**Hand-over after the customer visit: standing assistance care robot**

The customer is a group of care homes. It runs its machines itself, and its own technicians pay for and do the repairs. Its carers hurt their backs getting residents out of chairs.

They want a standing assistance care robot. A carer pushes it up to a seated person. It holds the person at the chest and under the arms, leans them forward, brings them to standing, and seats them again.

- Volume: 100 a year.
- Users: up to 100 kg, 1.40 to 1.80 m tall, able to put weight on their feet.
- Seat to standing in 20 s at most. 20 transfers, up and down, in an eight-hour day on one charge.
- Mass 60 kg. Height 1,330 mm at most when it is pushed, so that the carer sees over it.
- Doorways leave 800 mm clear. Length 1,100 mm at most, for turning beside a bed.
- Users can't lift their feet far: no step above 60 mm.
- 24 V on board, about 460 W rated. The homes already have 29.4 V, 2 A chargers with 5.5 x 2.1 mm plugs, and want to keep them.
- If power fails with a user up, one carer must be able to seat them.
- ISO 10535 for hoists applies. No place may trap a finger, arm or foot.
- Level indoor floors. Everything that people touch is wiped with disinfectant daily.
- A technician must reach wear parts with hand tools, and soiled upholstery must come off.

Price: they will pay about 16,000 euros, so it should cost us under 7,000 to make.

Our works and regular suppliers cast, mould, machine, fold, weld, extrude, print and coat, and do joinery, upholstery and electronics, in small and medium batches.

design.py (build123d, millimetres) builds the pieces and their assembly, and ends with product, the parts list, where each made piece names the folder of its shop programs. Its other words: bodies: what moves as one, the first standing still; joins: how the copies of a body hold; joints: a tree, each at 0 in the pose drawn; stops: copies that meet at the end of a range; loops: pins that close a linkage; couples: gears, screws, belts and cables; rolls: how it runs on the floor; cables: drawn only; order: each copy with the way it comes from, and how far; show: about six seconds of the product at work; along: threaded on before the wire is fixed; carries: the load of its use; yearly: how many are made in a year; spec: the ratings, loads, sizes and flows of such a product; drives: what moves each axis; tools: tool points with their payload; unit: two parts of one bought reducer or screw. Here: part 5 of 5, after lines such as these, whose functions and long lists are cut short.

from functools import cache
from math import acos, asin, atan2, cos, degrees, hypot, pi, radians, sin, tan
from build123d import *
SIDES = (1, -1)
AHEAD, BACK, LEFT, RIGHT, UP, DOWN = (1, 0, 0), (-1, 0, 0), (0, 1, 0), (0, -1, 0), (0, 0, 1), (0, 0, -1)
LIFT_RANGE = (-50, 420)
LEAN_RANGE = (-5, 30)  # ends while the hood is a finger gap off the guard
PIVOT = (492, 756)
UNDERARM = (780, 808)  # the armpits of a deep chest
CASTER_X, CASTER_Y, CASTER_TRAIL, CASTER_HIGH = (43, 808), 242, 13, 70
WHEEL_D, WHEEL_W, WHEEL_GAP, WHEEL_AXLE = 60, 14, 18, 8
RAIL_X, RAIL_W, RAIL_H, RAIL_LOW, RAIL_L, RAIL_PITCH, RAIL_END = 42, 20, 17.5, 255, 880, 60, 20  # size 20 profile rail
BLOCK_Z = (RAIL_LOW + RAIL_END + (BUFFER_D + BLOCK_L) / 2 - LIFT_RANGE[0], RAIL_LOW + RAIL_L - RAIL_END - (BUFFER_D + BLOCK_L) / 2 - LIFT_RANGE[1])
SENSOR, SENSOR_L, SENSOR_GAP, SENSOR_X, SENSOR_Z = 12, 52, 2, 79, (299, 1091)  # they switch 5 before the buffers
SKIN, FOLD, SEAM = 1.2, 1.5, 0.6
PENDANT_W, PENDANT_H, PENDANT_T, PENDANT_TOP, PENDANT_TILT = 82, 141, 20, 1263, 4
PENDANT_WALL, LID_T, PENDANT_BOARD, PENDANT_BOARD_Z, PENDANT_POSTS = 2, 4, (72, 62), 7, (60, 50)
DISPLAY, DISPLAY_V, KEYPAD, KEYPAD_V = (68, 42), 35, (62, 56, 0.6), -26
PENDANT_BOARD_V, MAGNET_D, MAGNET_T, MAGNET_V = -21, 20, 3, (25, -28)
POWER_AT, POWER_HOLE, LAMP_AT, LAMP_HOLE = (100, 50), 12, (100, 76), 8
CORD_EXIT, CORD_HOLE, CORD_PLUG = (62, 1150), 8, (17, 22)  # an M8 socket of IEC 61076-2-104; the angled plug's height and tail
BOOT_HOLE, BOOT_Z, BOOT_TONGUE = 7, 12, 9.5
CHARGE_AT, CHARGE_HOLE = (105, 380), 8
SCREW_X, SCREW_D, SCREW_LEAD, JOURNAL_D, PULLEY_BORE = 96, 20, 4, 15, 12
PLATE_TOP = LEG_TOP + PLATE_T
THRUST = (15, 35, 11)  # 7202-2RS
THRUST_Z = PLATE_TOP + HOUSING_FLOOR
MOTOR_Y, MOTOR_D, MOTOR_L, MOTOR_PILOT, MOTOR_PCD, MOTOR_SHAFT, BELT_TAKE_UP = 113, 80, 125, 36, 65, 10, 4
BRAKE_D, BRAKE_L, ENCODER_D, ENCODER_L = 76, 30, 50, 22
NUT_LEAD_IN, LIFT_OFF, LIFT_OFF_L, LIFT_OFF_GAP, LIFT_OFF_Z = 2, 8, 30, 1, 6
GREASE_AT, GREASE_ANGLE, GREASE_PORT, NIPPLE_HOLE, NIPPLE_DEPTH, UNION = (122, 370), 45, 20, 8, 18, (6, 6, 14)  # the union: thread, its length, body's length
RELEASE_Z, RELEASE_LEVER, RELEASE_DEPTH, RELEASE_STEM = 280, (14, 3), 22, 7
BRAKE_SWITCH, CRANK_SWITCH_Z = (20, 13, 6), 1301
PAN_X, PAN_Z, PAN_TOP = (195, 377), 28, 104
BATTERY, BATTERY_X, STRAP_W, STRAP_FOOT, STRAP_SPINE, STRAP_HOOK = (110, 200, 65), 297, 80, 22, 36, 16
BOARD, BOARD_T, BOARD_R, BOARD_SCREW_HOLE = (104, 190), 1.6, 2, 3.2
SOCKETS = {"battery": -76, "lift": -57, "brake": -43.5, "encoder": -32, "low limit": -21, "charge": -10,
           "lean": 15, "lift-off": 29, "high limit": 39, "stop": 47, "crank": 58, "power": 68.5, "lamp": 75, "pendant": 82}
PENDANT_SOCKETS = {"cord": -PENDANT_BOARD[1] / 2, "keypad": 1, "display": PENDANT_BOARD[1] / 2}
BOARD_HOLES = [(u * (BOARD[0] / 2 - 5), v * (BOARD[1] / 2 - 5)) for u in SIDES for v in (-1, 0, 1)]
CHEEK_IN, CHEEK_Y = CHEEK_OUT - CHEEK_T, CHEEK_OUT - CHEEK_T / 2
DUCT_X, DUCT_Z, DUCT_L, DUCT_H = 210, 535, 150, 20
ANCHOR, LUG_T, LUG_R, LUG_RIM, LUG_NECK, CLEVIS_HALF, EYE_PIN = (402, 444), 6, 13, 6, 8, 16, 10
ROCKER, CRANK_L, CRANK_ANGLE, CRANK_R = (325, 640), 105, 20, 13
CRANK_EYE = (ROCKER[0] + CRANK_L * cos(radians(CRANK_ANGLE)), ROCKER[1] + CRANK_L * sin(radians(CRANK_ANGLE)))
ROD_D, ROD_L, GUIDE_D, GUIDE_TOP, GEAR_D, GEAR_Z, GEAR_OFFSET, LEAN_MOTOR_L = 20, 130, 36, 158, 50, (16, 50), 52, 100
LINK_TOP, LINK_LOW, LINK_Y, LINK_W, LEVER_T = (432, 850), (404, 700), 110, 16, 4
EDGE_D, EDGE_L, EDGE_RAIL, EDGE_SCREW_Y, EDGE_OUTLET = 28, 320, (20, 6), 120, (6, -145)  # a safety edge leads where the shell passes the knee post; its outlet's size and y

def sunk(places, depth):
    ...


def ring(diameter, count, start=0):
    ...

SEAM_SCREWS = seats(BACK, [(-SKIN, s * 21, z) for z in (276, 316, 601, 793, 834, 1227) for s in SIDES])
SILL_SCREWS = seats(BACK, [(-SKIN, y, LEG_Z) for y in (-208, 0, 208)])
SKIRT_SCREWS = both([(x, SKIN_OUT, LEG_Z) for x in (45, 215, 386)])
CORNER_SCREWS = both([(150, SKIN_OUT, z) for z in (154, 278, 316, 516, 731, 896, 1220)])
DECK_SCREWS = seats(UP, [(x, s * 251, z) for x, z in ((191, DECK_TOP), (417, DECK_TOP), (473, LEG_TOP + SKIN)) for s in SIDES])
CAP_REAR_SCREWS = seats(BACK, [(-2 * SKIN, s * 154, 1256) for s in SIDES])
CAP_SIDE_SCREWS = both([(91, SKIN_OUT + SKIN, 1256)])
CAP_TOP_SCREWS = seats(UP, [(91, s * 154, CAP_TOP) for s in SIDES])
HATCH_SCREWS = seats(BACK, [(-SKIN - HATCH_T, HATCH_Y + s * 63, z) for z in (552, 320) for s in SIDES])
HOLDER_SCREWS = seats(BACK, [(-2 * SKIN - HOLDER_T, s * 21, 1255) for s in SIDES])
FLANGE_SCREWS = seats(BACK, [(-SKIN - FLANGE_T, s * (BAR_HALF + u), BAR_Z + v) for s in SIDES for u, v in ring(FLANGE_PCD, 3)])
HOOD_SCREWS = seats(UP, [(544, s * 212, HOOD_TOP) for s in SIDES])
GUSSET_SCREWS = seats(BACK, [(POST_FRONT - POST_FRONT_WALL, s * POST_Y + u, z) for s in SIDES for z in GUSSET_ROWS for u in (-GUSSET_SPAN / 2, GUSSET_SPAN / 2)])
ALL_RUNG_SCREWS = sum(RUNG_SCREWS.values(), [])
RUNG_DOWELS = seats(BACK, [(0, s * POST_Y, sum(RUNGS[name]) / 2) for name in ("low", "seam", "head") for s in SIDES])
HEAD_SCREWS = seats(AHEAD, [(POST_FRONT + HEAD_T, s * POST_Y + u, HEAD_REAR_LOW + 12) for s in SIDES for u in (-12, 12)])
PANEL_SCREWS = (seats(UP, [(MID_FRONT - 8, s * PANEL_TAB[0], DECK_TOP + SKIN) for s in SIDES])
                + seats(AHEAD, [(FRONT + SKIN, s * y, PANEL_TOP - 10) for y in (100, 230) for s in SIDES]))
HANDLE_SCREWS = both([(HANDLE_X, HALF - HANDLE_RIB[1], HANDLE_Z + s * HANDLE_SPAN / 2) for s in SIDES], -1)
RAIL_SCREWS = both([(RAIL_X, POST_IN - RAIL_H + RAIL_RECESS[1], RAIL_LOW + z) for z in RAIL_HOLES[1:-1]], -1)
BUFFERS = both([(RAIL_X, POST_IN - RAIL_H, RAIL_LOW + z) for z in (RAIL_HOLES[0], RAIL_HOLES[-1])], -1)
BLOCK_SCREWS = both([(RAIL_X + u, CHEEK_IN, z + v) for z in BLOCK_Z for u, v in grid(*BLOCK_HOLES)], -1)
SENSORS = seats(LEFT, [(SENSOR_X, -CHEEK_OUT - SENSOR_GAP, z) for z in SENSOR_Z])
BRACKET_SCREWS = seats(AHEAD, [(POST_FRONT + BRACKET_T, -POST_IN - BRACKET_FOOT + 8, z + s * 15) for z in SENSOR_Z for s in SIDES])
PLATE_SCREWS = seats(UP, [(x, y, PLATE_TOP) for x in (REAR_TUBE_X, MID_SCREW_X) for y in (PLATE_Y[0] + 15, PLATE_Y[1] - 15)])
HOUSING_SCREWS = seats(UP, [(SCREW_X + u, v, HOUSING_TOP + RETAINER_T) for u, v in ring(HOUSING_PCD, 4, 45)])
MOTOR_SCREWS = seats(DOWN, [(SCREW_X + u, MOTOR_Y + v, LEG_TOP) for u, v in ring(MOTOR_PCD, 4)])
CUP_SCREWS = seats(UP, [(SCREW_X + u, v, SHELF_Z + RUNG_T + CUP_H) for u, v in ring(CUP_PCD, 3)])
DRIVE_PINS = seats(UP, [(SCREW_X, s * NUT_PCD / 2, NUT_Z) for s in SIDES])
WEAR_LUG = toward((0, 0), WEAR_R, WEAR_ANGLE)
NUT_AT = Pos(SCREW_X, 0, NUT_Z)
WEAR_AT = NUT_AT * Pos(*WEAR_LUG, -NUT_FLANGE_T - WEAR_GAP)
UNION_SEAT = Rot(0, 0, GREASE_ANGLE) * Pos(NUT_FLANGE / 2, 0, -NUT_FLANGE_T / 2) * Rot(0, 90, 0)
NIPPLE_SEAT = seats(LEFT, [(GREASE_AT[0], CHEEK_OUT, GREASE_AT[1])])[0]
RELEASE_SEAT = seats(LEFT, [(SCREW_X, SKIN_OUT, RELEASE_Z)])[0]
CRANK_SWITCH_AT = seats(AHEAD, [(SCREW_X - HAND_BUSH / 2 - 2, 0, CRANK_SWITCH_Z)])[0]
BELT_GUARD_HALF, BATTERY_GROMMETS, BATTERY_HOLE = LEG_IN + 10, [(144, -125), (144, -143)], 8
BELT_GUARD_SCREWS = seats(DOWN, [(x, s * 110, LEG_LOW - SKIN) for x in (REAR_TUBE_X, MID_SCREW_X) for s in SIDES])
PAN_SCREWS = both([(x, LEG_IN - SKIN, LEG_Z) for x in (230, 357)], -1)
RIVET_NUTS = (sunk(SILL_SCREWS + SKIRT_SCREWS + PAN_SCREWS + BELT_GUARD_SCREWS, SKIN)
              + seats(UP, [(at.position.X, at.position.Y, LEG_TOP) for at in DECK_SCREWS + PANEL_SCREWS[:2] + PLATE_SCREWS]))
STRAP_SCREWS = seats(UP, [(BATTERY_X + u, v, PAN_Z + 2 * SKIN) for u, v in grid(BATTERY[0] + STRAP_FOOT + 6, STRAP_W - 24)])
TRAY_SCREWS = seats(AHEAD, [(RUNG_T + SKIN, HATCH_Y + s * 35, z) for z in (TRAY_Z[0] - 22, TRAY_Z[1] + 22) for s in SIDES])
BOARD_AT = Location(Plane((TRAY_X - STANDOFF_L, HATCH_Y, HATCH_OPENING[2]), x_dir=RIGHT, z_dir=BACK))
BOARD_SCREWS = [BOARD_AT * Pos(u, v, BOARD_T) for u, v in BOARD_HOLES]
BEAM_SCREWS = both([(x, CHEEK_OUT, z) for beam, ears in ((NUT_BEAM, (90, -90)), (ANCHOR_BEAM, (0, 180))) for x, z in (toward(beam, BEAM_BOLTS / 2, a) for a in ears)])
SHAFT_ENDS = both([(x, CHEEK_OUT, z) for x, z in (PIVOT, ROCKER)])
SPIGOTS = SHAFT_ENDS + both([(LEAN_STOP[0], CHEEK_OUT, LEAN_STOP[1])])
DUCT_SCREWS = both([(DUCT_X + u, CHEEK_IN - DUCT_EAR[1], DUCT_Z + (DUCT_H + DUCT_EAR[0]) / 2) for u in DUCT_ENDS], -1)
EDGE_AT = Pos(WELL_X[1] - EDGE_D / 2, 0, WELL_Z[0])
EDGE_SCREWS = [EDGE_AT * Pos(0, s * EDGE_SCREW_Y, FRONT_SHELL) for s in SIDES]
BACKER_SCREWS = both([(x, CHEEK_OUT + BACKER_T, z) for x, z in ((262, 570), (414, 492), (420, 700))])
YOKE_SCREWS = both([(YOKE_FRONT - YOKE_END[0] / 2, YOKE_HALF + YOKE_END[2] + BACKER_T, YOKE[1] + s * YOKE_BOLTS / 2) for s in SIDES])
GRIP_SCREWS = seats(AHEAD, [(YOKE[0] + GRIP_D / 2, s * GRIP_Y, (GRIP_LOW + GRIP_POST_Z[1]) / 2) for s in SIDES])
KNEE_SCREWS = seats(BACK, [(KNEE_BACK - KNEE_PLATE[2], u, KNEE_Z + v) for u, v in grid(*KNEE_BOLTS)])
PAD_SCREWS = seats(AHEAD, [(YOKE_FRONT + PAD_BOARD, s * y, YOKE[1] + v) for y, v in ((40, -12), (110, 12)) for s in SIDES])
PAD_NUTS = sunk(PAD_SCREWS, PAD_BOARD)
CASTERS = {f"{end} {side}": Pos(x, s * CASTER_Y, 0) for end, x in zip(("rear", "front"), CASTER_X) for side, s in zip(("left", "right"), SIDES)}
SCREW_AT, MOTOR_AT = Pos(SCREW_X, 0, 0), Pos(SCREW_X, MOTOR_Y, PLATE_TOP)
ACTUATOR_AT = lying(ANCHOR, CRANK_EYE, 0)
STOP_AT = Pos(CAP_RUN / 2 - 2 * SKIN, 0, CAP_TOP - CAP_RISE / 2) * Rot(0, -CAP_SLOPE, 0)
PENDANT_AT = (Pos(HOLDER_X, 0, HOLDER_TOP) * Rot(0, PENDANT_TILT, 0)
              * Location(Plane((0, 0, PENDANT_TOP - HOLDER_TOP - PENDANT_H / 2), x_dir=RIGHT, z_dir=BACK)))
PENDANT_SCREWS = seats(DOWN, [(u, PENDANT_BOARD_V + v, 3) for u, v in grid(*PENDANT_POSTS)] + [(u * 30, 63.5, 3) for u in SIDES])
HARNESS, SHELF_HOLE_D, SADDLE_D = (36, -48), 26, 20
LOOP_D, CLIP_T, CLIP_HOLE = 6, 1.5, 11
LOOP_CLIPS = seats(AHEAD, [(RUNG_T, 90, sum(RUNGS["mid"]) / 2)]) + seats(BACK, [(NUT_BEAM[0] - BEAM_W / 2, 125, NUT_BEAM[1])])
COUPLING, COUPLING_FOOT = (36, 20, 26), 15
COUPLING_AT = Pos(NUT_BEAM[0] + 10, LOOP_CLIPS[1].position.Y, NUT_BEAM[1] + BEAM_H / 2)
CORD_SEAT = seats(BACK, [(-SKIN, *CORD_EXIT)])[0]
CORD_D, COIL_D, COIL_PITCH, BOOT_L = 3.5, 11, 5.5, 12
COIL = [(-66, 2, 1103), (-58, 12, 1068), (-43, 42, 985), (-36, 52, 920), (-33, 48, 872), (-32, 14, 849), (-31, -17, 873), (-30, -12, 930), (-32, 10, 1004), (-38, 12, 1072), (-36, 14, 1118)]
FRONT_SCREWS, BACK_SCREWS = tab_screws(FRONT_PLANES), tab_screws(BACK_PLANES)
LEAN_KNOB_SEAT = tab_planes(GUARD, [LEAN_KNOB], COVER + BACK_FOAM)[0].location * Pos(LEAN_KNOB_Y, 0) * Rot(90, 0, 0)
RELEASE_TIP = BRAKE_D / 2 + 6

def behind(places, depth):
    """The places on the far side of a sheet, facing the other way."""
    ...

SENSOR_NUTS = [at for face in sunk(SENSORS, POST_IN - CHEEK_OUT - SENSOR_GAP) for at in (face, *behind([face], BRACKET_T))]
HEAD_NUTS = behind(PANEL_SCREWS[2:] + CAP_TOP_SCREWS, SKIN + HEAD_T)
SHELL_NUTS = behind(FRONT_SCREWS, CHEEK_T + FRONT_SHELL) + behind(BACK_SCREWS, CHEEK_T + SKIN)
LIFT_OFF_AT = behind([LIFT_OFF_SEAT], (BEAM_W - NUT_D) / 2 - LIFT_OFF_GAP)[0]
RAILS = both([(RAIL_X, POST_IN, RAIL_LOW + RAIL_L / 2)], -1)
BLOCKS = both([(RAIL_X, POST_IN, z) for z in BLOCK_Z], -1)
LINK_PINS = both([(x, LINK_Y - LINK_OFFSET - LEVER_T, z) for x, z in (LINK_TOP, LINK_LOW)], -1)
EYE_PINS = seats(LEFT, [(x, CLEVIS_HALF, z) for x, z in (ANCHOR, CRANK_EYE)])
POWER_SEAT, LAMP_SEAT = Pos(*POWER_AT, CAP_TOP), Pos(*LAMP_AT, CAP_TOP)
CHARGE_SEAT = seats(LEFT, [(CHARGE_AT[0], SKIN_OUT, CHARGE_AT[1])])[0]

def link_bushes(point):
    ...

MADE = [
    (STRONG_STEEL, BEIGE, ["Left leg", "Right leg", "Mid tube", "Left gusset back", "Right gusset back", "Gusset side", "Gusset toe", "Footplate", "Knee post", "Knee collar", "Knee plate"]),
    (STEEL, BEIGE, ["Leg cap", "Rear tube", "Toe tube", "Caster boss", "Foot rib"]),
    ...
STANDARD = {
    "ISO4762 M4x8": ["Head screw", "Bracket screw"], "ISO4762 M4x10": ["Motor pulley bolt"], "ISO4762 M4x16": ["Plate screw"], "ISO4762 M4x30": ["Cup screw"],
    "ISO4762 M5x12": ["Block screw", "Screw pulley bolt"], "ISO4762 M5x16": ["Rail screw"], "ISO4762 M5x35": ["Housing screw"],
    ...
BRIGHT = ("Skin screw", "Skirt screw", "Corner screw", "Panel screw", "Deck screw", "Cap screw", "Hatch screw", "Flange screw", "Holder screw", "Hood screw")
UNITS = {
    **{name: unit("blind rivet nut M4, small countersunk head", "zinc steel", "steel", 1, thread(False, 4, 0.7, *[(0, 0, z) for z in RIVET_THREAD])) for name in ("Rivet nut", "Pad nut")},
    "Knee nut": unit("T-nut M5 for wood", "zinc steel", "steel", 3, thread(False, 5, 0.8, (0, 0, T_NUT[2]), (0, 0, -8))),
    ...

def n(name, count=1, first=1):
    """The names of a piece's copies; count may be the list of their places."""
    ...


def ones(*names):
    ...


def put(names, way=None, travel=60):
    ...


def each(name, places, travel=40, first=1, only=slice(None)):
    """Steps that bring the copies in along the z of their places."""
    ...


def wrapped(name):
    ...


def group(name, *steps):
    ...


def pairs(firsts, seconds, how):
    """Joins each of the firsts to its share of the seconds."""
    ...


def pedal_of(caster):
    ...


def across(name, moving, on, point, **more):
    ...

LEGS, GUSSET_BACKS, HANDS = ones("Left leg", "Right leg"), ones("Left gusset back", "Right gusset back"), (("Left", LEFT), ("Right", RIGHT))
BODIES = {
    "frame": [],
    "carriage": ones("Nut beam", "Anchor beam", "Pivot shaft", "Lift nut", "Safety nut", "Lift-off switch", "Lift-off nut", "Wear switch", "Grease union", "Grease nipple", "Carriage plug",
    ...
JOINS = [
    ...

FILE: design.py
    *pairs(ones("Display", "Keypad"), ["Pendant case-1"], "glue"), *pairs(n("Magnet", 2), ["Pendant lid-1"], "glue"), *pairs(n("Magnet", 2), ["Pendant holder-1"], "magnet"),
    *[[f"{side} {part} cover-1", other, "sew"] for k, (side, _) in enumerate(HANDS, 1)
      for part, others in (("guard", (f"Guard band-{k}", "Back cover-1", f"Guard piping-{k}")), ("chest", ("Hood cover-1", "Chin cover-1", f"Chest piping-{k}"))) for other in others],
    *[[f"{side} {part} foam-1", f"{side} {part} board-1", "glue"] for side, _ in HANDS for part in ("guard", "chest")],
    *[join for pad in ("Pad", "Knee") for join in ([f"{pad} foam-1", f"{pad} board-1", "glue"], [f"{pad} band-1", f"{pad} board-1", "glue"], [f"{pad} cover-1", f"{pad} band-1", "sew"])],
    *[[f"{part} shell-1", f"{side} chest board-1", "glue"] for side, _ in HANDS for part in ("Hood", "Chin")],
    # Upholstery that is glued and sewn for good
    *[[f"{part} {layer}-1", f"{part} foam-1", "glue"] for part in ("Back", "Hood", "Chin") for layer in ("shell", "cover")],
    *pairs(n("Guard lining", 2), ones("Left guard board", "Right guard board"), "glue"), *pairs(n("Guard lining", 2), n("Guard band", 2), "sew"),
    ["Bumper cover-1", "Back cover-1", "sew"], ["Bumper foam-1", "Back cover-1", "glue"],
    *[join for side, _ in HANDS for join in pairs(n(f"{side} arm foam", 2), n(f"{side} arm former", 2), "glue") + pairs(n(f"{side} arm cover", 2), n("Arm band", 2), "sew")],
    *[[copy, f"{HANDS[k % 2][0]} arm cover-{k // 2 + 1}", "sew"] for k, copy in enumerate(n("Arm piping", 4))],
]

BASE_STEPS = [
    put("Mid tube-1"), put("Knee collar-1", LEFT, 180), put("Knee collar-2", RIGHT, 180), put(LEGS, AHEAD, 200), put(n("Caster boss", 4), DOWN), put("Rear tube-1", BACK), put("Toe tube-1", UP), put(n("Leg cap", 2), AHEAD),
    put(GUSSET_BACKS, UP), put(n("Gusset side", 4), AHEAD), put(n("Gusset toe", 2), AHEAD),
    group("footplate", put("Footplate-1"), put(n("Foot rib", 2), DOWN)), put("@footplate", DOWN, 100),
    group("knee post", put("Knee post-1"), put("Knee plate-1", AHEAD)), put("@knee post", UP), *each("Rivet nut", RIVET_NUTS, 20), put("Post plug-1", UP),
    *[put([f"Caster {part}-{k}" for part in ("stem", "body", "wheels")] + pedal_of(name), DOWN) for k, name in enumerate(CASTERS, 1)],
]
KNEE_STEPS = [
    group("knee pad", put("Knee board-1"), put(n("Knee nut", 4), AHEAD), put("Knee foam-1", AHEAD), put("Knee cover-1", AHEAD), wrapped("Knee band-1")),
    put("@knee pad", AHEAD), *each("Knee screw", KNEE_SCREWS),
]
LOWER, UPPER, PUSH = slice(0, None, 2), slice(1, None, 2), slice(-4, None)
# The column frame is built flat, and dowelled rungs set its width before the rails go against their ridges.
LADDER_STEPS = [
    put(ones("Left upright", "Right upright")), put(n("Rung dowel", RUNG_DOWELS), BACK), put(ones("Low rung", "Mid rung", "Seam rung", "Head rung"), BACK),
    *each("Rung screw", ALL_RUNG_SCREWS, only=slice(PUSH.start)), *each("Rail", RAILS), *each("Rail screw", RAIL_SCREWS),
    *[step for name in ("Buffer", "Buffer post", "Buffer screw") for step in each(name, BUFFERS, only=LOWER)],
    put(n("Switch bracket", 2), AHEAD), *each("Bracket screw", BRACKET_SCREWS), *each("Limit switch", SENSORS), *each("Switch nut", SENSOR_NUTS),
    group("board tray", put("Board tray-1"), put(n("Standoff", BOARD_HOLES), AHEAD)), put("@board tray", AHEAD), *each("Tray screw", TRAY_SCREWS),
    put(n("Wire saddle", 2), AHEAD), put("Cable clip-1", AHEAD), put("Clip screw-1", AHEAD),
]
DRIVE_STEPS = [
    put("Drive plate-1"), put("Thrust housing-1", UP), *[put([f"Thrust outer ring-{k}", f"Thrust inner ring-{k}"], UP) for k in (1, 2)],
    put("Bearing retainer-1", UP), *each("Housing screw", HOUSING_SCREWS, 50),
    group("screw set", put(ones("Lead screw", "Lift nut", "Safety nut")), put("Screw seal-1", DOWN, 80), put("Wear switch-1", DOWN), put("Panel nut-7", DOWN),
          put("Grease union-1", UNION_SEAT.z_axis.direction)),
    put("@screw set", UP, 80), put("Bearing spacer-1", DOWN), put("Lock nut-1", DOWN),
    put(ones("Motor case", "Motor rotor", "Motor brake", "Brake lever", "Brake switch", "Motor encoder"), UP), *each("Motor screw", MOTOR_SCREWS),
    put(ones("Screw key", "Motor key"), AHEAD, 20), put(ones("Screw pulley", "Motor pulley"), DOWN), put(ones("Screw pulley washer", "Motor pulley washer"), DOWN),
    put(ones("Screw pulley bolt", "Motor pulley bolt"), DOWN), wrapped("Belt-1"),
]
ROCKER_STEPS = [
    put("Rocker tube-1"), put("Rocker crank-1", LEFT, 200), put("Rocker crank-2", RIGHT, 200),
    *[put(f"Rocker arm-{k}", way, 130) for k, way in ((2, LEFT), (1, LEFT), (3, RIGHT), (4, RIGHT))], put("Rocker dog-1", LEFT), put("Rocker dog-2", RIGHT),
    *each("Rocker bush", SHAFT_ENDS[1::2]), *each("Arm bush", link_bushes(LINK_LOW), 20),
]
CHEST_FRAME_STEPS = [
    put("Yoke-1"), put(n("Arm tube", 2), AHEAD), put(n("Grip post", 2) + n("Hood post", 2), UP, 80), put(n("Chest lever", 4), BACK),
    *each("Pivot hub", SHAFT_ENDS[::2], 120), *each("Yoke end", SHAFT_ENDS[::2]),
    *each("Pivot bush", SHAFT_ENDS[::2]), *each("Lever bush", link_bushes(LINK_TOP), 20), *each("Pad nut", PAD_NUTS, 20),
]
CARRIAGE_STEPS = [
    put("Cheek-2"),
    group("nut beam", put("Nut beam-1"), put("Beam end-1", LEFT), put("Beam end-2", RIGHT),
          put("Lift-off switch-1", AHEAD), put("Lift-off nut-1", AHEAD), put("Cable clip-2", BACK), put("Clip screw-2", BACK), put("Carriage plug-1", UP), put(n("Clip screw", 2, 3), UP)),
    put("@nut beam", LEFT),
    group("anchor beam", put("Anchor beam-1"), put("Anchor lug-1", LEFT, 180), put("Anchor lug-2", RIGHT, 180), put("Anchor end-1", LEFT), put("Anchor end-2", RIGHT)),
    put("@anchor beam", LEFT), put(["Pivot shaft-1", "Rocker stub-2", "Rocker stub-4"], LEFT),
    group("rocker", *ROCKER_STEPS), put("@rocker", LEFT), put("Rocker stub-1", LEFT),
    group("chest frame", *CHEST_FRAME_STEPS), put("@chest frame", LEFT, 450), put("Cheek-1", LEFT, 100),
    put("Rocker stub-3", RIGHT, 20), *each("Beam screw", BEAM_SCREWS), *each("Shaft washer", SPIGOTS, 20), *each("Shaft screw", SPIGOTS, 25),
    put("Cable duct-1", RIGHT, 20), put("Cable duct-2", LEFT, 20), *each("Duct screw", DUCT_SCREWS, 20), put("Grease nipple-1", LEFT), put("Panel nut-6", RIGHT, 20),
    put(n("Link", 4), BACK, 200), *each("Link pin", LINK_PINS, 85), put(n("Link clip", 4), DOWN, 20),
    put(ones("Actuator body", "Actuator rod"), AHEAD, 120), *each("Eye pin", EYE_PINS), put(n("Eye clip", 2), DOWN, 20),
    group("front shell", put("Front shell-1"), *each("Shell nut", SHELL_NUTS[:6], 10), put("Safety edge-1", DOWN), *each("Edge screw", EDGE_SCREWS, 20)),
    put("@front shell", DOWN, 380),
    group("back shell", put("Back shell-1"), *each("Shell nut", SHELL_NUTS[6:], 10, 7),
          put("Lean knob-1", LEAN_KNOB_SEAT.z_axis.direction), put("Release nut-2", -LEAN_KNOB_SEAT.z_axis.direction)),
    put("@back shell", (-0.3, 0, 1), 450), *each("Shell screw", FRONT_SCREWS + BACK_SCREWS),
    *each("Block shim", behind(BLOCKS, 0)), *each("Rail block", behind(BLOCKS, 0)), *each("Block screw", BLOCK_SCREWS),
]
GUARD_STEPS = [
    wrapped("Back foam-1"),
    *[step for k, (side, way) in enumerate(HANDS) for step in (
        group(f"{side} guard side", put(f"{side} guard board-1"), put(f"Guard lining-{k + 1}", HANDS[1 - k][1])), put(f"@{side} guard side", way, 80))],
    *each("Guard board screw", BACKER_SCREWS), *[put(f"{side} guard {layer}-1", way, 80) for layer in ("foam", "cover") for side, way in HANDS],
    *map(wrapped, ["Back cover-1"] + n("Guard band", 2) + n("Guard piping", 2)), put("Bumper foam-1", UP, 20), put("Bumper cover-1", UP, 20),
]
CHEST_STEPS = [
    put(n("Grip", 2), UP), *each("Grip screw", GRIP_SCREWS), *[put(f"{side} chest board-1", way) for side, way in HANDS], *each("Chest board screw", YOKE_SCREWS),
    put("Hood shell-1", (-0.23, 0, 1), 220), {"put": ["Chin shell-1"], "path": [[0, 0, -75], [50, 0, -30], [400, 0, 0]]}, wrapped("Hood foam-1"), wrapped("Chin foam-1"), put(n("Hood spacer", 2), UP, 20),
    *[put(f"{side} chest {layer}-1", way) for layer in ("foam", "cover") for side, way in HANDS], *map(wrapped, ones("Hood cover", "Chin cover") + n("Chest piping", 2)),
    *each("Hood screw", HOOD_SCREWS), put(n("Grip collar", 2), UP, 130), put(n("Grip cap", 2), UP),
    *[put(n(f"{side} arm former", 2), way) for side, way in HANDS], put(n("Former screw", 4), LEFT), put(n("Former screw", 4, 5), RIGHT),
    *[put(n(f"{side} arm {layer}", 2), way) for layer in ("foam", "cover") for side, way in HANDS], *map(wrapped, n("Arm band", 2) + n("Arm piping", 4)),
    put("Pad board-1", AHEAD, 400), *each("Pad screw", PAD_SCREWS), put("Pad foam-1", AHEAD, 400), put("Pad cover-1", AHEAD, 400), wrapped("Pad band-1"),
]
UNDER_KNEE_POST = [[0, 0, 100], [0, -450, 0]]
SUPPLY_STEPS = [
    group("belt guard", put("Belt guard-1"), put(n("Battery grommet", 2), UP)), put("@belt guard", DOWN, 30), *each("Belt guard screw", BELT_GUARD_SCREWS, 20),
    group("battery pan", put("Battery pan-1"), put(n("Pan nut", 4), DOWN)), put("@battery pan", DOWN, 100), *each("Pan screw", PAN_SCREWS),
    *[{"put": [name], "path": UNDER_KNEE_POST} for name in ones("Battery", "Battery strap")], *each("Strap screw", STRAP_SCREWS, 120),
]

INSIDE_STEPS = [
    *each("Drive pin", DRIVE_PINS, 60), *[step for name in ("Buffer", "Buffer post", "Buffer screw") for step in each(name, BUFFERS, only=UPPER)],
    put("Controller board-1", BACK), *each("Board screw", BOARD_SCREWS),
    {"put": ["Push rung-1"], "path": [[0, 0, 100], [-200, 0, 0]]}, *each("Rung screw", ALL_RUNG_SCREWS, only=PUSH), put("Shelf grommet-1", UP),
    put(ones("Steady outer ring", "Steady inner ring"), UP), put("Steady cup-1", UP), *each("Setting washer", CUP_SCREWS, 20, 5), *each("Cup screw", CUP_SCREWS),
    put("Hand shaft-1", UP), put("Set screw-1", RIGHT),
    group("head beam", put("Head beam-1"), *each("Head nut", HEAD_NUTS, 10), put("Crank switch-1", BACK), put("Panel nut-4", AHEAD, 25), put("Panel nut-5", BACK, 20)),
    put("@head beam", UP, 80), *each("Head screw", HEAD_SCREWS),
]
COVER_STEPS = [
    *[step for k, (side, way) in enumerate(HANDS) for step in (
        group(f"{side} corner", put(f"{side} front corner-1"), put(n("Corner nut", 7, 7 * k + 1), HANDS[1 - k][1], 20), put(f"Brush strip-{3 * k + 1}", HANDS[1 - k][1], 20)),
        {"put": [f"@{side} corner"], "path": [[45, 0, 0], [0, 130 * way[1], 0]]})],
    group("left lower skin", put("Left lower skin-1"), put("Release knob-1", LEFT), put("Release nut-1", RIGHT)),
    group("left middle skin", put("Left middle skin-1"), put("Charge socket-1", LEFT), put("Panel nut-2", RIGHT), put(n("Crank clip", 2), LEFT), put("Port plug-1", LEFT, 20)),
    group("right middle skin", put("Right middle skin-1"), put(n("Hatch nut", 2), AHEAD)),
    group("left upper skin", put("Left upper skin-1"), put("Cap nut-1", RIGHT), put("Pendant socket-1", BACK), put("Panel nut-3", AHEAD)),
    group("right upper skin", put("Right upper skin-1"), put("Cap nut-2", LEFT)),
    *[{"put": [name], "path": [[-8, 0, 0], [0, 300 * way[1], 0]]} for side, way in HANDS
      for name in ("@left lower skin" if way == LEFT else "Right lower skin-1", f"@{side.lower()} middle skin", f"@{side.lower()} upper skin")],
    *each("Skin screw", SEAM_SCREWS), *each("Skirt screw", SILL_SCREWS + SKIRT_SCREWS), *each("Corner screw", CORNER_SCREWS),
    *[step for k, (side, way) in enumerate(HANDS) for step in (
        group(f"{side} handle", put(f"Side handle-{k + 1}"), put(n("Handle plug", 2, 2 * k + 1), HANDS[1 - k][1], 20)), put(f"@{side} handle", way))],
    *each("Handle screw", HANDLE_SCREWS, 80),
    {"put": ["Deck-1"], "path": [[0, 0, 10], [60, 0, 0], [0, -600, 0]]}, put("Toe strip-1", UP, 50), *each("Deck screw", DECK_SCREWS),
    group("front panel", put("Front panel-1"), put("Brush strip-2", LEFT, 20), put("Brush strip-3", RIGHT, 20)),
    {"put": ["@front panel"], "path": [[16, 0, 25], [0, 0, 515], [0, -500, 0]]}, *each("Panel screw", PANEL_SCREWS),
    group("cap", put("Cap-1"), put(ones("Stop switch", "Stop button"), STOP_AT.z_axis.direction), put("Stop nut-1", -STOP_AT.z_axis.direction),
          put(ones("Power switch", "Status lamp", "Hand bush"), UP), put(ones("Power nut", "Panel nut", "Bush nut"), DOWN)), put("@cap", UP, 90),
    put("Socket plug-1", UP), put("Hand crank-1", LEFT),
    *each("Cap screw", CAP_REAR_SCREWS + CAP_SIDE_SCREWS + CAP_TOP_SCREWS), put("Hatch-1", BACK), *each("Hatch screw", HATCH_SCREWS),
    group("push bar", put("Push bar-1"), put(n("Bar flange", 2), AHEAD)), put("@push bar", BACK), *each("Flange screw", FLANGE_SCREWS),
    put("Pendant holder-1", BACK), *each("Holder screw", HOLDER_SCREWS, 20),
]
FACE = PENDANT_AT.z_axis.direction
PENDANT_STEPS = [
    put("Pendant case-1"), put("Keypad-1", FACE), put("Display-1", -FACE), put("Pendant grommet-1", -FACE), put("Pendant board-1", -FACE),
    put("Pendant lid-1", -FACE), put(n("Pendant screw", PENDANT_SCREWS), -FACE), put(n("Magnet", 2), -FACE),
]


def stop_on(body, point, way):
    return [body, [round(v, 2) for v in point], [round(v, 3) + 0 for v in Vector(way).normalized()]]


def laid(body, radius, *corners):
    """A cable's way along straights from corner to corner, with bends of that radius."""
    points = [Vector(c) for c in corners]
    ways = [(b - a).normalized() for a, b in zip(points, points[1:])]
    through = [stop_on(body, points[0], ways[0])]
    for at, before, after in zip(points[1:], ways, ways[1:]):
        lead = radius * tan(radians(before.get_angle(after)) / 2)
        through += [stop_on(body, at - before * lead, before), stop_on(body, at + after * lead, after)]
    return through + [stop_on(body, points[-1], ways[-1])]


def cable(d, colour, *parts):
    return {"d": d, "finish": f"{colour} plastic", "through": sum(parts, [])}


def plugged(socket, lane, aside=0):
    """From one of the controller's sockets straight out to its lane."""
    mouth = (BOARD_AT * Pos(2 - BOARD[0] / 2, SOCKETS[socket] + aside, BOARD_T + 3.4)).position
    return mouth, (mouth.X, lane, mouth.Z)


def lead(d, colour, *corners):
    return cable(d, colour, laid("frame", 3.4 * d, *corners))


def hanging(socket, lane, z, aside=0):
    mouth, turn = plugged(socket, lane, aside)
    return mouth, turn, (*turn[:2], z)


def rising(socket, lane, place):
    """Up through the saddles and the shelf, at one of six places in the harness."""
    (mouth, turn), (u, v) = plugged(socket, lane), ring(12, 6, -90)[place]
    return mouth, turn, (*turn[:2], 540), (HARNESS[0] + u, HARNESS[1] + v, 580), (HARNESS[0] + u, HARNESS[1] + v, 930 + 15 * place)


def coiled(path):
    count = round(path.length / COIL_PITCH) * 4
    through = []
    for k in range(count + 1):
        along = path % (k / count)
        side = along.cross(Vector(AHEAD)).normalized()
        spoke = side.rotate(Axis((0, 0, 0), along), 90 * k) * (COIL_D - CORD_D) / 2
        through.append(stop_on("frame", path @ (k / count) + spoke, along.cross(spoke) + along * COIL_PITCH / (2 * pi)))
    return through


def in_pendant(*points):
    return [(PENDANT_AT * Pos(*p)).position for p in points]


def limit_switch(k):
    """From behind the switch into its tail."""
    return [(SENSORS[k] * Pos(0, 0, -SENSOR_L - behind_it)).position for behind_it in (21, 0)]


def battery_lead(colour, s):
    x, y, z = BATTERY_X - 20 + 6 * s, -BATTERY[1] / 2 - 8, PAN_Z + SKIN + 24
    down = BATTERY_GROMMETS[s > 0]
    return lead(4.5, colour, *hanging("battery", 3 * s - 45, 240, 3.6 * s), (*down, 150), (*down, z), (x, down[1], z), (x, y, z))


def to_motor(d, colour, socket, lane, high, diameter, s=0):
    start = hanging(socket, lane + 2.5 * s, PLATE_TOP + high + 2.5 * s, 2.5 * s)
    return lead(d, colour, *start, (start[2][0], MOTOR_Y, start[2][2]), (SCREW_X - diameter / 2, MOTOR_Y, start[2][2]))


def at_coupling(end, y, z, *runs):
    """From the carriage plug's rear or front end straight out to each x of runs."""
    mouth = (COUPLING_AT * Pos(end * COUPLING[0] / 2, y, z)).position
    return mouth, *[Vector(x, mouth.Y, mouth.Z) for x in runs]


def hanging_loop(d, socket, lane, crest, aside, z):
    """From the controller over its clip on the mid rung, down in a loop, and up into the carriage plug."""
    fixed, moving = LOOP_FIXED + (aside, 0, 0), LOOP_MOVING - (aside, 0, 0)
    return cable(d, "black", laid("frame", 3.3 * d, *plugged(socket, lane), (20 + aside, lane + 5, crest), (fixed.X, fixed.Y, crest), fixed - (0, 0, 236 - aside)),
                 laid("carriage", 20 + aside, moving - (0, 0, 50 - aside), *at_coupling(-1, 0, z, moving.X)[::-1]))


def through_duct(side):
    """In at a duct's rear mouth and out at its front one."""
    return [(x, side * y, DUCT_Z) for x, y in zip((DUCT_REAR, DUCT_REAR, DUCT_FRONT, DUCT_FRONT), (DUCT_INSIDE, CHEEK_Y, CHEEK_Y, DUCT_INSIDE))]


def behind_part(at, *depths):
    return [place.position for depth in depths for place in sunk([at], depth)]


LOOP_FIXED, LOOP_MOVING = ((at * Pos(0, 0, LOOP_D / 2 + CLIP_T)).position for at in LOOP_CLIPS)
GLAND, RELEASE_GLAND = ((ACTUATOR_AT * Pos(-GEAR_D / 2, y, GEAR_Z[1] - 8)).position for y in (GEAR_OFFSET, GEAR_OFFSET / 2))
DUCT_REAR, DUCT_FRONT, DUCT_INSIDE = DUCT_X - DUCT_L / 2 + 5, DUCT_X + DUCT_L / 2 - 5, -EDGE_OUTLET[1]
EDGE_TAIL = (EDGE_AT * Pos(0, EDGE_OUTLET[1], EDGE_OUTLET[0])).position
BRAKE_SWITCH_TAIL = (MOTOR_AT * Pos(-BRAKE_SWITCH[0] / 2, RELEASE_TIP - 10, MOTOR_L + BRAKE_L + BRAKE_SWITCH[2] / 2)).position
CORD_PINS, CORD_ELBOW = behind_part(CORD_SEAT, -6, -CORD_PLUG[0])
ON_BOARD = {name: PENDANT_BOARD_V + v for name, v in PENDANT_SOCKETS.items()}
CABLES = [
    battery_lead("black", -1), battery_lead("red", 1),
    to_motor(3.6, "black", "lift", -32, MOTOR_L - 13, MOTOR_D, -1), to_motor(3.6, "red", "lift", -32, MOTOR_L - 13, MOTOR_D, 1),
    to_motor(4, "grey", "brake", -22, MOTOR_L + BRAKE_L - 10, BRAKE_D, -1), to_motor(4.5, "grey", "encoder", -14, MOTOR_L + BRAKE_L + ENCODER_L / 2, ENCODER_D),
    lead(3, "yellow", *hanging("brake", -19.5, BRAKE_SWITCH_TAIL.Z, 2.5), (plugged("brake", 0)[0].X, BRAKE_SWITCH_TAIL.Y, BRAKE_SWITCH_TAIL.Z), BRAKE_SWITCH_TAIL),
    lead(3.5, "black", *plugged("low limit", -50), (50, -28, 419), (50, -28, 262), (50, -130, 262), (105, -190, 262), (105, -257, 262), *limit_switch(0)),
    lead(3.5, "black", *plugged("charge", -50), (14, -25, 430), (14, 0, 430), (14, 0, 205), (14, 168, 205), (CHARGE_AT[0], 168, 240), (CHARGE_AT[0], 235, 270),
         (CHARGE_AT[0], 235, CHARGE_AT[1]), (CHARGE_SEAT * Pos(0, 0, -13)).position),
    hanging_loop(LOOP_D, "lean", 30, 660, 0, 13), hanging_loop(4, "lift-off", 22, 650, 7, 21),
    cable(3, "black", laid("carriage", 10, *at_coupling(1, 5, 19, DUCT_REAR), (DUCT_REAR, DUCT_INSIDE, 485), *through_duct(1), (330, GLAND.Y, GLAND.Z), (355, GLAND.Y, GLAND.Z)),
          [stop_on("actuator", GLAND, AHEAD)]),
    cable(3, "yellow", laid("carriage", 10, *at_coupling(1, -6, 6, 137), (137, 90, 441), (123, 60, 432), (123, -125, 432), (DUCT_REAR, -DUCT_INSIDE, 460), *through_duct(-1),
                            (EDGE_TAIL.X, EDGE_TAIL.Y, DUCT_Z), EDGE_TAIL)),
    cable(3, "black", laid("carriage", 10, *at_coupling(1, 0, 6, 155), (155, 40, LIFT_OFF_AT.position.Z), *behind_part(LIFT_OFF_AT, LIFT_OFF_L + 12, LIFT_OFF_L))),
    cable(3, "black", laid("carriage", 10, *at_coupling(1, 6, 6, 146), (146, 131, 405), (146, WEAR_LUG[1], 405), (146, WEAR_LUG[1], 338), *behind_part(WEAR_AT, LIFT_OFF_L + 12, LIFT_OFF_L))),
    cable(4, "clear", laid("carriage", 15, *behind_part(NIPPLE_SEAT, NIPPLE_DEPTH, NIPPLE_DEPTH + 30), (136, 90, 385), *behind_part(NUT_AT * UNION_SEAT, -UNION[2] - 15, -UNION[2]))),
    cable(4, "black", laid("carriage", 25, *behind_part(LEAN_KNOB_SEAT, RELEASE_DEPTH, RELEASE_DEPTH + 30), (305, RELEASE_GLAND.Y, 540), (305, RELEASE_GLAND.Y, RELEASE_GLAND.Z),
                           (355, RELEASE_GLAND.Y, RELEASE_GLAND.Z)), [stop_on("actuator", RELEASE_GLAND, AHEAD)]),
    {"d": 1.5, "finish": "steel", "through": laid("frame", 0, (SCREW_X, MOTOR_Y + RELEASE_TIP, RELEASE_Z), (RELEASE_SEAT * Pos(0, 0, -RELEASE_DEPTH)).position)},
    lead(3.5, "black", *rising("high limit", -19, 3), (50, -100, 1145), (100, -215, 1145), (100, -257, 1125), *limit_switch(1)),
    lead(4, "yellow", *rising("stop", -25, 2), (50, 0, 1210), (STOP_AT * Pos(0, 0, -62)).position, (STOP_AT * Pos(0, 0, -36)).position),
    lead(3, "yellow", *rising("crank", -31, 4), (40, -35, 1240), (40, -35, CRANK_SWITCH_Z), *behind_part(CRANK_SWITCH_AT, LIFT_OFF_L + 14, LIFT_OFF_L)),
    lead(3.5, "black", *rising("power", -37, 1), (*POWER_AT, 1200), (POWER_SEAT * Pos(0, 0, -22)).position),
    lead(3, "grey", *rising("lamp", -43, 5), (*LAMP_AT, 1240), (LAMP_SEAT * Pos(0, 0, -18)).position),
    lead(CORD_D, "grey", *rising("pendant", -49, 0), (26, -62, 1030), (26, CORD_EXIT[0], 1100), *behind_part(CORD_SEAT, 27, 13)),
    cable(CORD_D, "white", laid("frame", 10.8, CORD_PINS, CORD_ELBOW, CORD_ELBOW - (0, CORD_PLUG[1] + 20, 0), (-30, 15, 1130)), coiled(Edge.make_spline([Vector(p) for p in COIL[::-1]])),
          laid("frame", 12, *in_pendant((0, -PENDANT_H / 2 - BOOT_L - 1, BOOT_Z), (0, ON_BOARD["cord"] + 1, BOOT_Z)))),
    lead(1, "grey", *in_pendant((0, ON_BOARD["display"] - 2, 11), (0, DISPLAY_V - 15, 11), (0, DISPLAY_V - 10, PENDANT_T - PENDANT_WALL - 4))),
    lead(0.3, "clear", *in_pendant((0, KEYPAD_V + 18, PENDANT_T - KEYPAD[2]), (0, KEYPAD_V + 18, 10), (0, ON_BOARD["keypad"] - 1, 10))),
]

product = {
    "name": "Standing assistance care robot",
    "yearly": 100,
    "pieces": {
        **{name: {"folder": name.lower().replace(" ", "_"), "material": material, "finish": finish} for material, finish, names in MADE for name in names},
        **{name: {"bought": standard, **({"finish": "stainless steel"} if name in BRIGHT else {})} for standard, names in STANDARD.items() for name in names},
        **UNITS,
    },
    "bodies": BODIES,
    "joins": JOINS,
    "joints": [
        {"name": "lift", "type": "slide", "on": "frame", "moves": "carriage", "at": [RAIL_X, 0, sum(BLOCK_Z) / 2], "axis": list(UP), "range": list(LIFT_RANGE)},
        across("lean", "chest support", "carriage", PIVOT, range=list(LEAN_RANGE)),
        across("rocker", "rocker", "carriage", ROCKER),
        across("left links", "left links", "chest support", LINK_TOP, y=LINK_Y),
        across("right links", "right links", "chest support", LINK_TOP, y=-LINK_Y),
        across("actuator", "actuator", "carriage", ANCHOR),
        {"name": "actuator stroke", "type": "slide", "on": "actuator", "moves": "actuator rod", "at": list((ACTUATOR_AT * Pos(0, 0, GUIDE_TOP)).position),
         "axis": list(ACTUATOR_AT.z_axis.direction)},
        {"name": "lead screw", "type": "hinge", "on": "frame", "moves": "lead screw", "at": [SCREW_X, 0, THRUST_Z + THRUST[2]], "axis": list(UP)},
        {"name": "rotor", "type": "hinge", "on": "frame", "moves": "rotor", "at": [SCREW_X, MOTOR_Y, PLATE_TOP], "axis": list(UP)},
        *[{"name": f"{name} swivel", "type": "hinge", "on": "frame", "moves": f"{name} caster", "at": [at.position.X, at.position.Y, CASTER_HIGH - 15], "axis": list(UP)}
          for name, at in CASTERS.items()],
        *[across(f"{name} wheels", f"{name} wheels", f"{name} caster", (at.position.X - CASTER_TRAIL, WHEEL_D / 2), y=at.position.Y) for name, at in CASTERS.items()],
    ],
    "stops": [{"joint": "lift", "at": LIFT_RANGE[0], "between": ["Rail block-1", "Buffer-1"]}, {"joint": "lift", "at": LIFT_RANGE[1], "between": ["Rail block-2", "Buffer-2"]},
              {"joint": "lean", "at": LEAN_RANGE[0], "between": ["Rocker dog-1", "Rocker stub-3"]}],
    "loops": [
        *[{"between": [f"{side} links", "rocker"], "at": [LINK_LOW[0], s * LINK_Y, LINK_LOW[1]], "axis": list(RIGHT)} for side, s in zip(("left", "right"), SIDES)],
        {"between": ["actuator rod", "rocker"], "at": [CRANK_EYE[0], 0, CRANK_EYE[1]], "axis": list(RIGHT)},
    ],
    "couples": [
        {"follows": "lead screw", "drive": "lift", "ratio": -360 / SCREW_LEAD, "between": ["Lead screw-1", "Lift nut-1"], "unit": True},
        {"follows": "rotor", "drive": "lead screw", "between": ["Motor pulley-1", "Screw pulley-1"], "belt": "Belt-1"},
    ],
    "drives": [
        # 0.64 N m x 4 x 0.95 at the belt, 38% at the screw; a comparator cuts off at 11 A, which is 133 kg on the arms (ISO 10535 allows 150). Downward only the carriage's weight acts.
        {"joint": "lift", "by": ["Motor case-1", "Motor rotor-1"], "rated": 1450, "peak": 1520, "speed": 50, "brake": True},
        # 4000 N through rocker and links, at the weakest place; a comparator cuts off at 8.8 A, and it holds half as much again as the lift can raise; 60 mm of stroke for 35 degrees
        {"joint": "lean", "by": ["Actuator body-1", "Actuator rod-1"], "rated": 345, "peak": 380, "speed": 8, "brake": True},
    ],
    "tools": [{"on": "Arm tube-1", "at": [UNDERARM[0], 0, UNDERARM[1]], "payload_kg": 100}],
    "rolls": {"along": list(AHEAD), "wheels": [[f"{name} wheels", f"Caster wheels-{k}"] for k, name in enumerate(CASTERS, 1)]},
    "carries": [{"on": n("Arm tube", 2), "newtons": 1000}, {"on": ["Footplate-1"], "newtons": 1000}, {"on": ["Deck-1"], "newtons": 1000},
                {"on": ["Knee board-1"], "newtons": 700, "way": list(BACK)}, {"on": ["Hood shell-1"], "newtons": 200}],
    # Rails. 24 V: the battery through a 30 A fuse, on two wires of 4 mm2. Motor rail: 24 V, precharged, then through the stop relay (30 A), and measured to find a welded contact;
    # 19 A rated, 20 A at the most. Lean rail: from the motor rail through a 10 A fuse. Control: 24 V through a 1.5 A fuse and the power switch; 0.7 A.
    # Logic: 5 V, 0.3 A, from the step-down converter. Charging: 29.4 V, 2 A, through a 3 A fuse and a diode. No two of the controller's sockets are alike.
    # Lift motor: H-bridge, 10.5 A, cut off at 11 A, on two wires of 2.5 mm2. Brake: low-side switch, 0.4 A, two cores; a wire from the release knob opens it by hand.
    # Encoder: 5 V, two inputs, four cores. Lean actuator: H-bridge, 8 A, cut off at 8.8 A; its Hall sensor: 5 V, two inputs; six cores, 0.75 mm2 for the motor,
    # in a loop to the carriage plug, then as a flat lead through the left duct. A Bowden cable from the lean knob lets it sink by hand.
    # Limit switches: 24 V, one input and three cores each; each blocks its direction at the bridge. A second lead of four cores is tied along the loop:
    # the lift-off switch, in series with the safety edge (two cores, through the right duct), blocks the way down of lift and lean; the wear switch blocks the lift's way up.
    # Stop circuit: stop button, crank switch and brake switch in series, two cores each; it feeds the relay's coil and the brake, and a latch turns both bridges off without it.
    # Power switch, status lamp, charge socket: two cores each. Pendant: 5 V and a serial line, four cores to its socket and on in a coiled cord; flat leads to its display and keypad.
    # A 4 mm line takes grease from the nipple to the lift nut.
    "cables": CABLES,
    "order": [
        *BASE_STEPS, *KNEE_STEPS, group("lift drive", *DRIVE_STEPS), put("@lift drive", UP, 250), *each("Setting washer", PLATE_SCREWS, 20), *each("Plate screw", PLATE_SCREWS),
        group("column frame", *LADDER_STEPS), put("@column frame", BACK, 160), *each("Gusset screw", GUSSET_SCREWS, 80), *SUPPLY_STEPS,
        # The bare carriage is gripped by its cheeks; its blocks, shimmed to the measured rails, guide it down onto the nut.
        group("carriage", *CARRIAGE_STEPS), put("@carriage", UP, 1000),
        *INSIDE_STEPS, *COVER_STEPS, *GUARD_STEPS, *CHEST_STEPS, group("pendant", *PENDANT_STEPS), put("@pendant", FACE), put("Pendant plug-1", BACK, 20),
    ],
    "show": [
        {"move": {"roll": 200}, "seconds": 1},
        {"move": {"lift": -30, "lean": 18}, "seconds": 1.2},
        {"move": {"lift": 90, "lean": LEAN_RANGE[1]}, "seconds": 1.3},
        {"move": {"lift": 400, "lean": 8}, "seconds": 2.5},
        {"move": {"lift": 0, "lean": 0}, "seconds": 2},
    ],
    "spec": {"grams": 60000, "volts": 24, "watts": 460, "size": [None, None, 1330]},
}
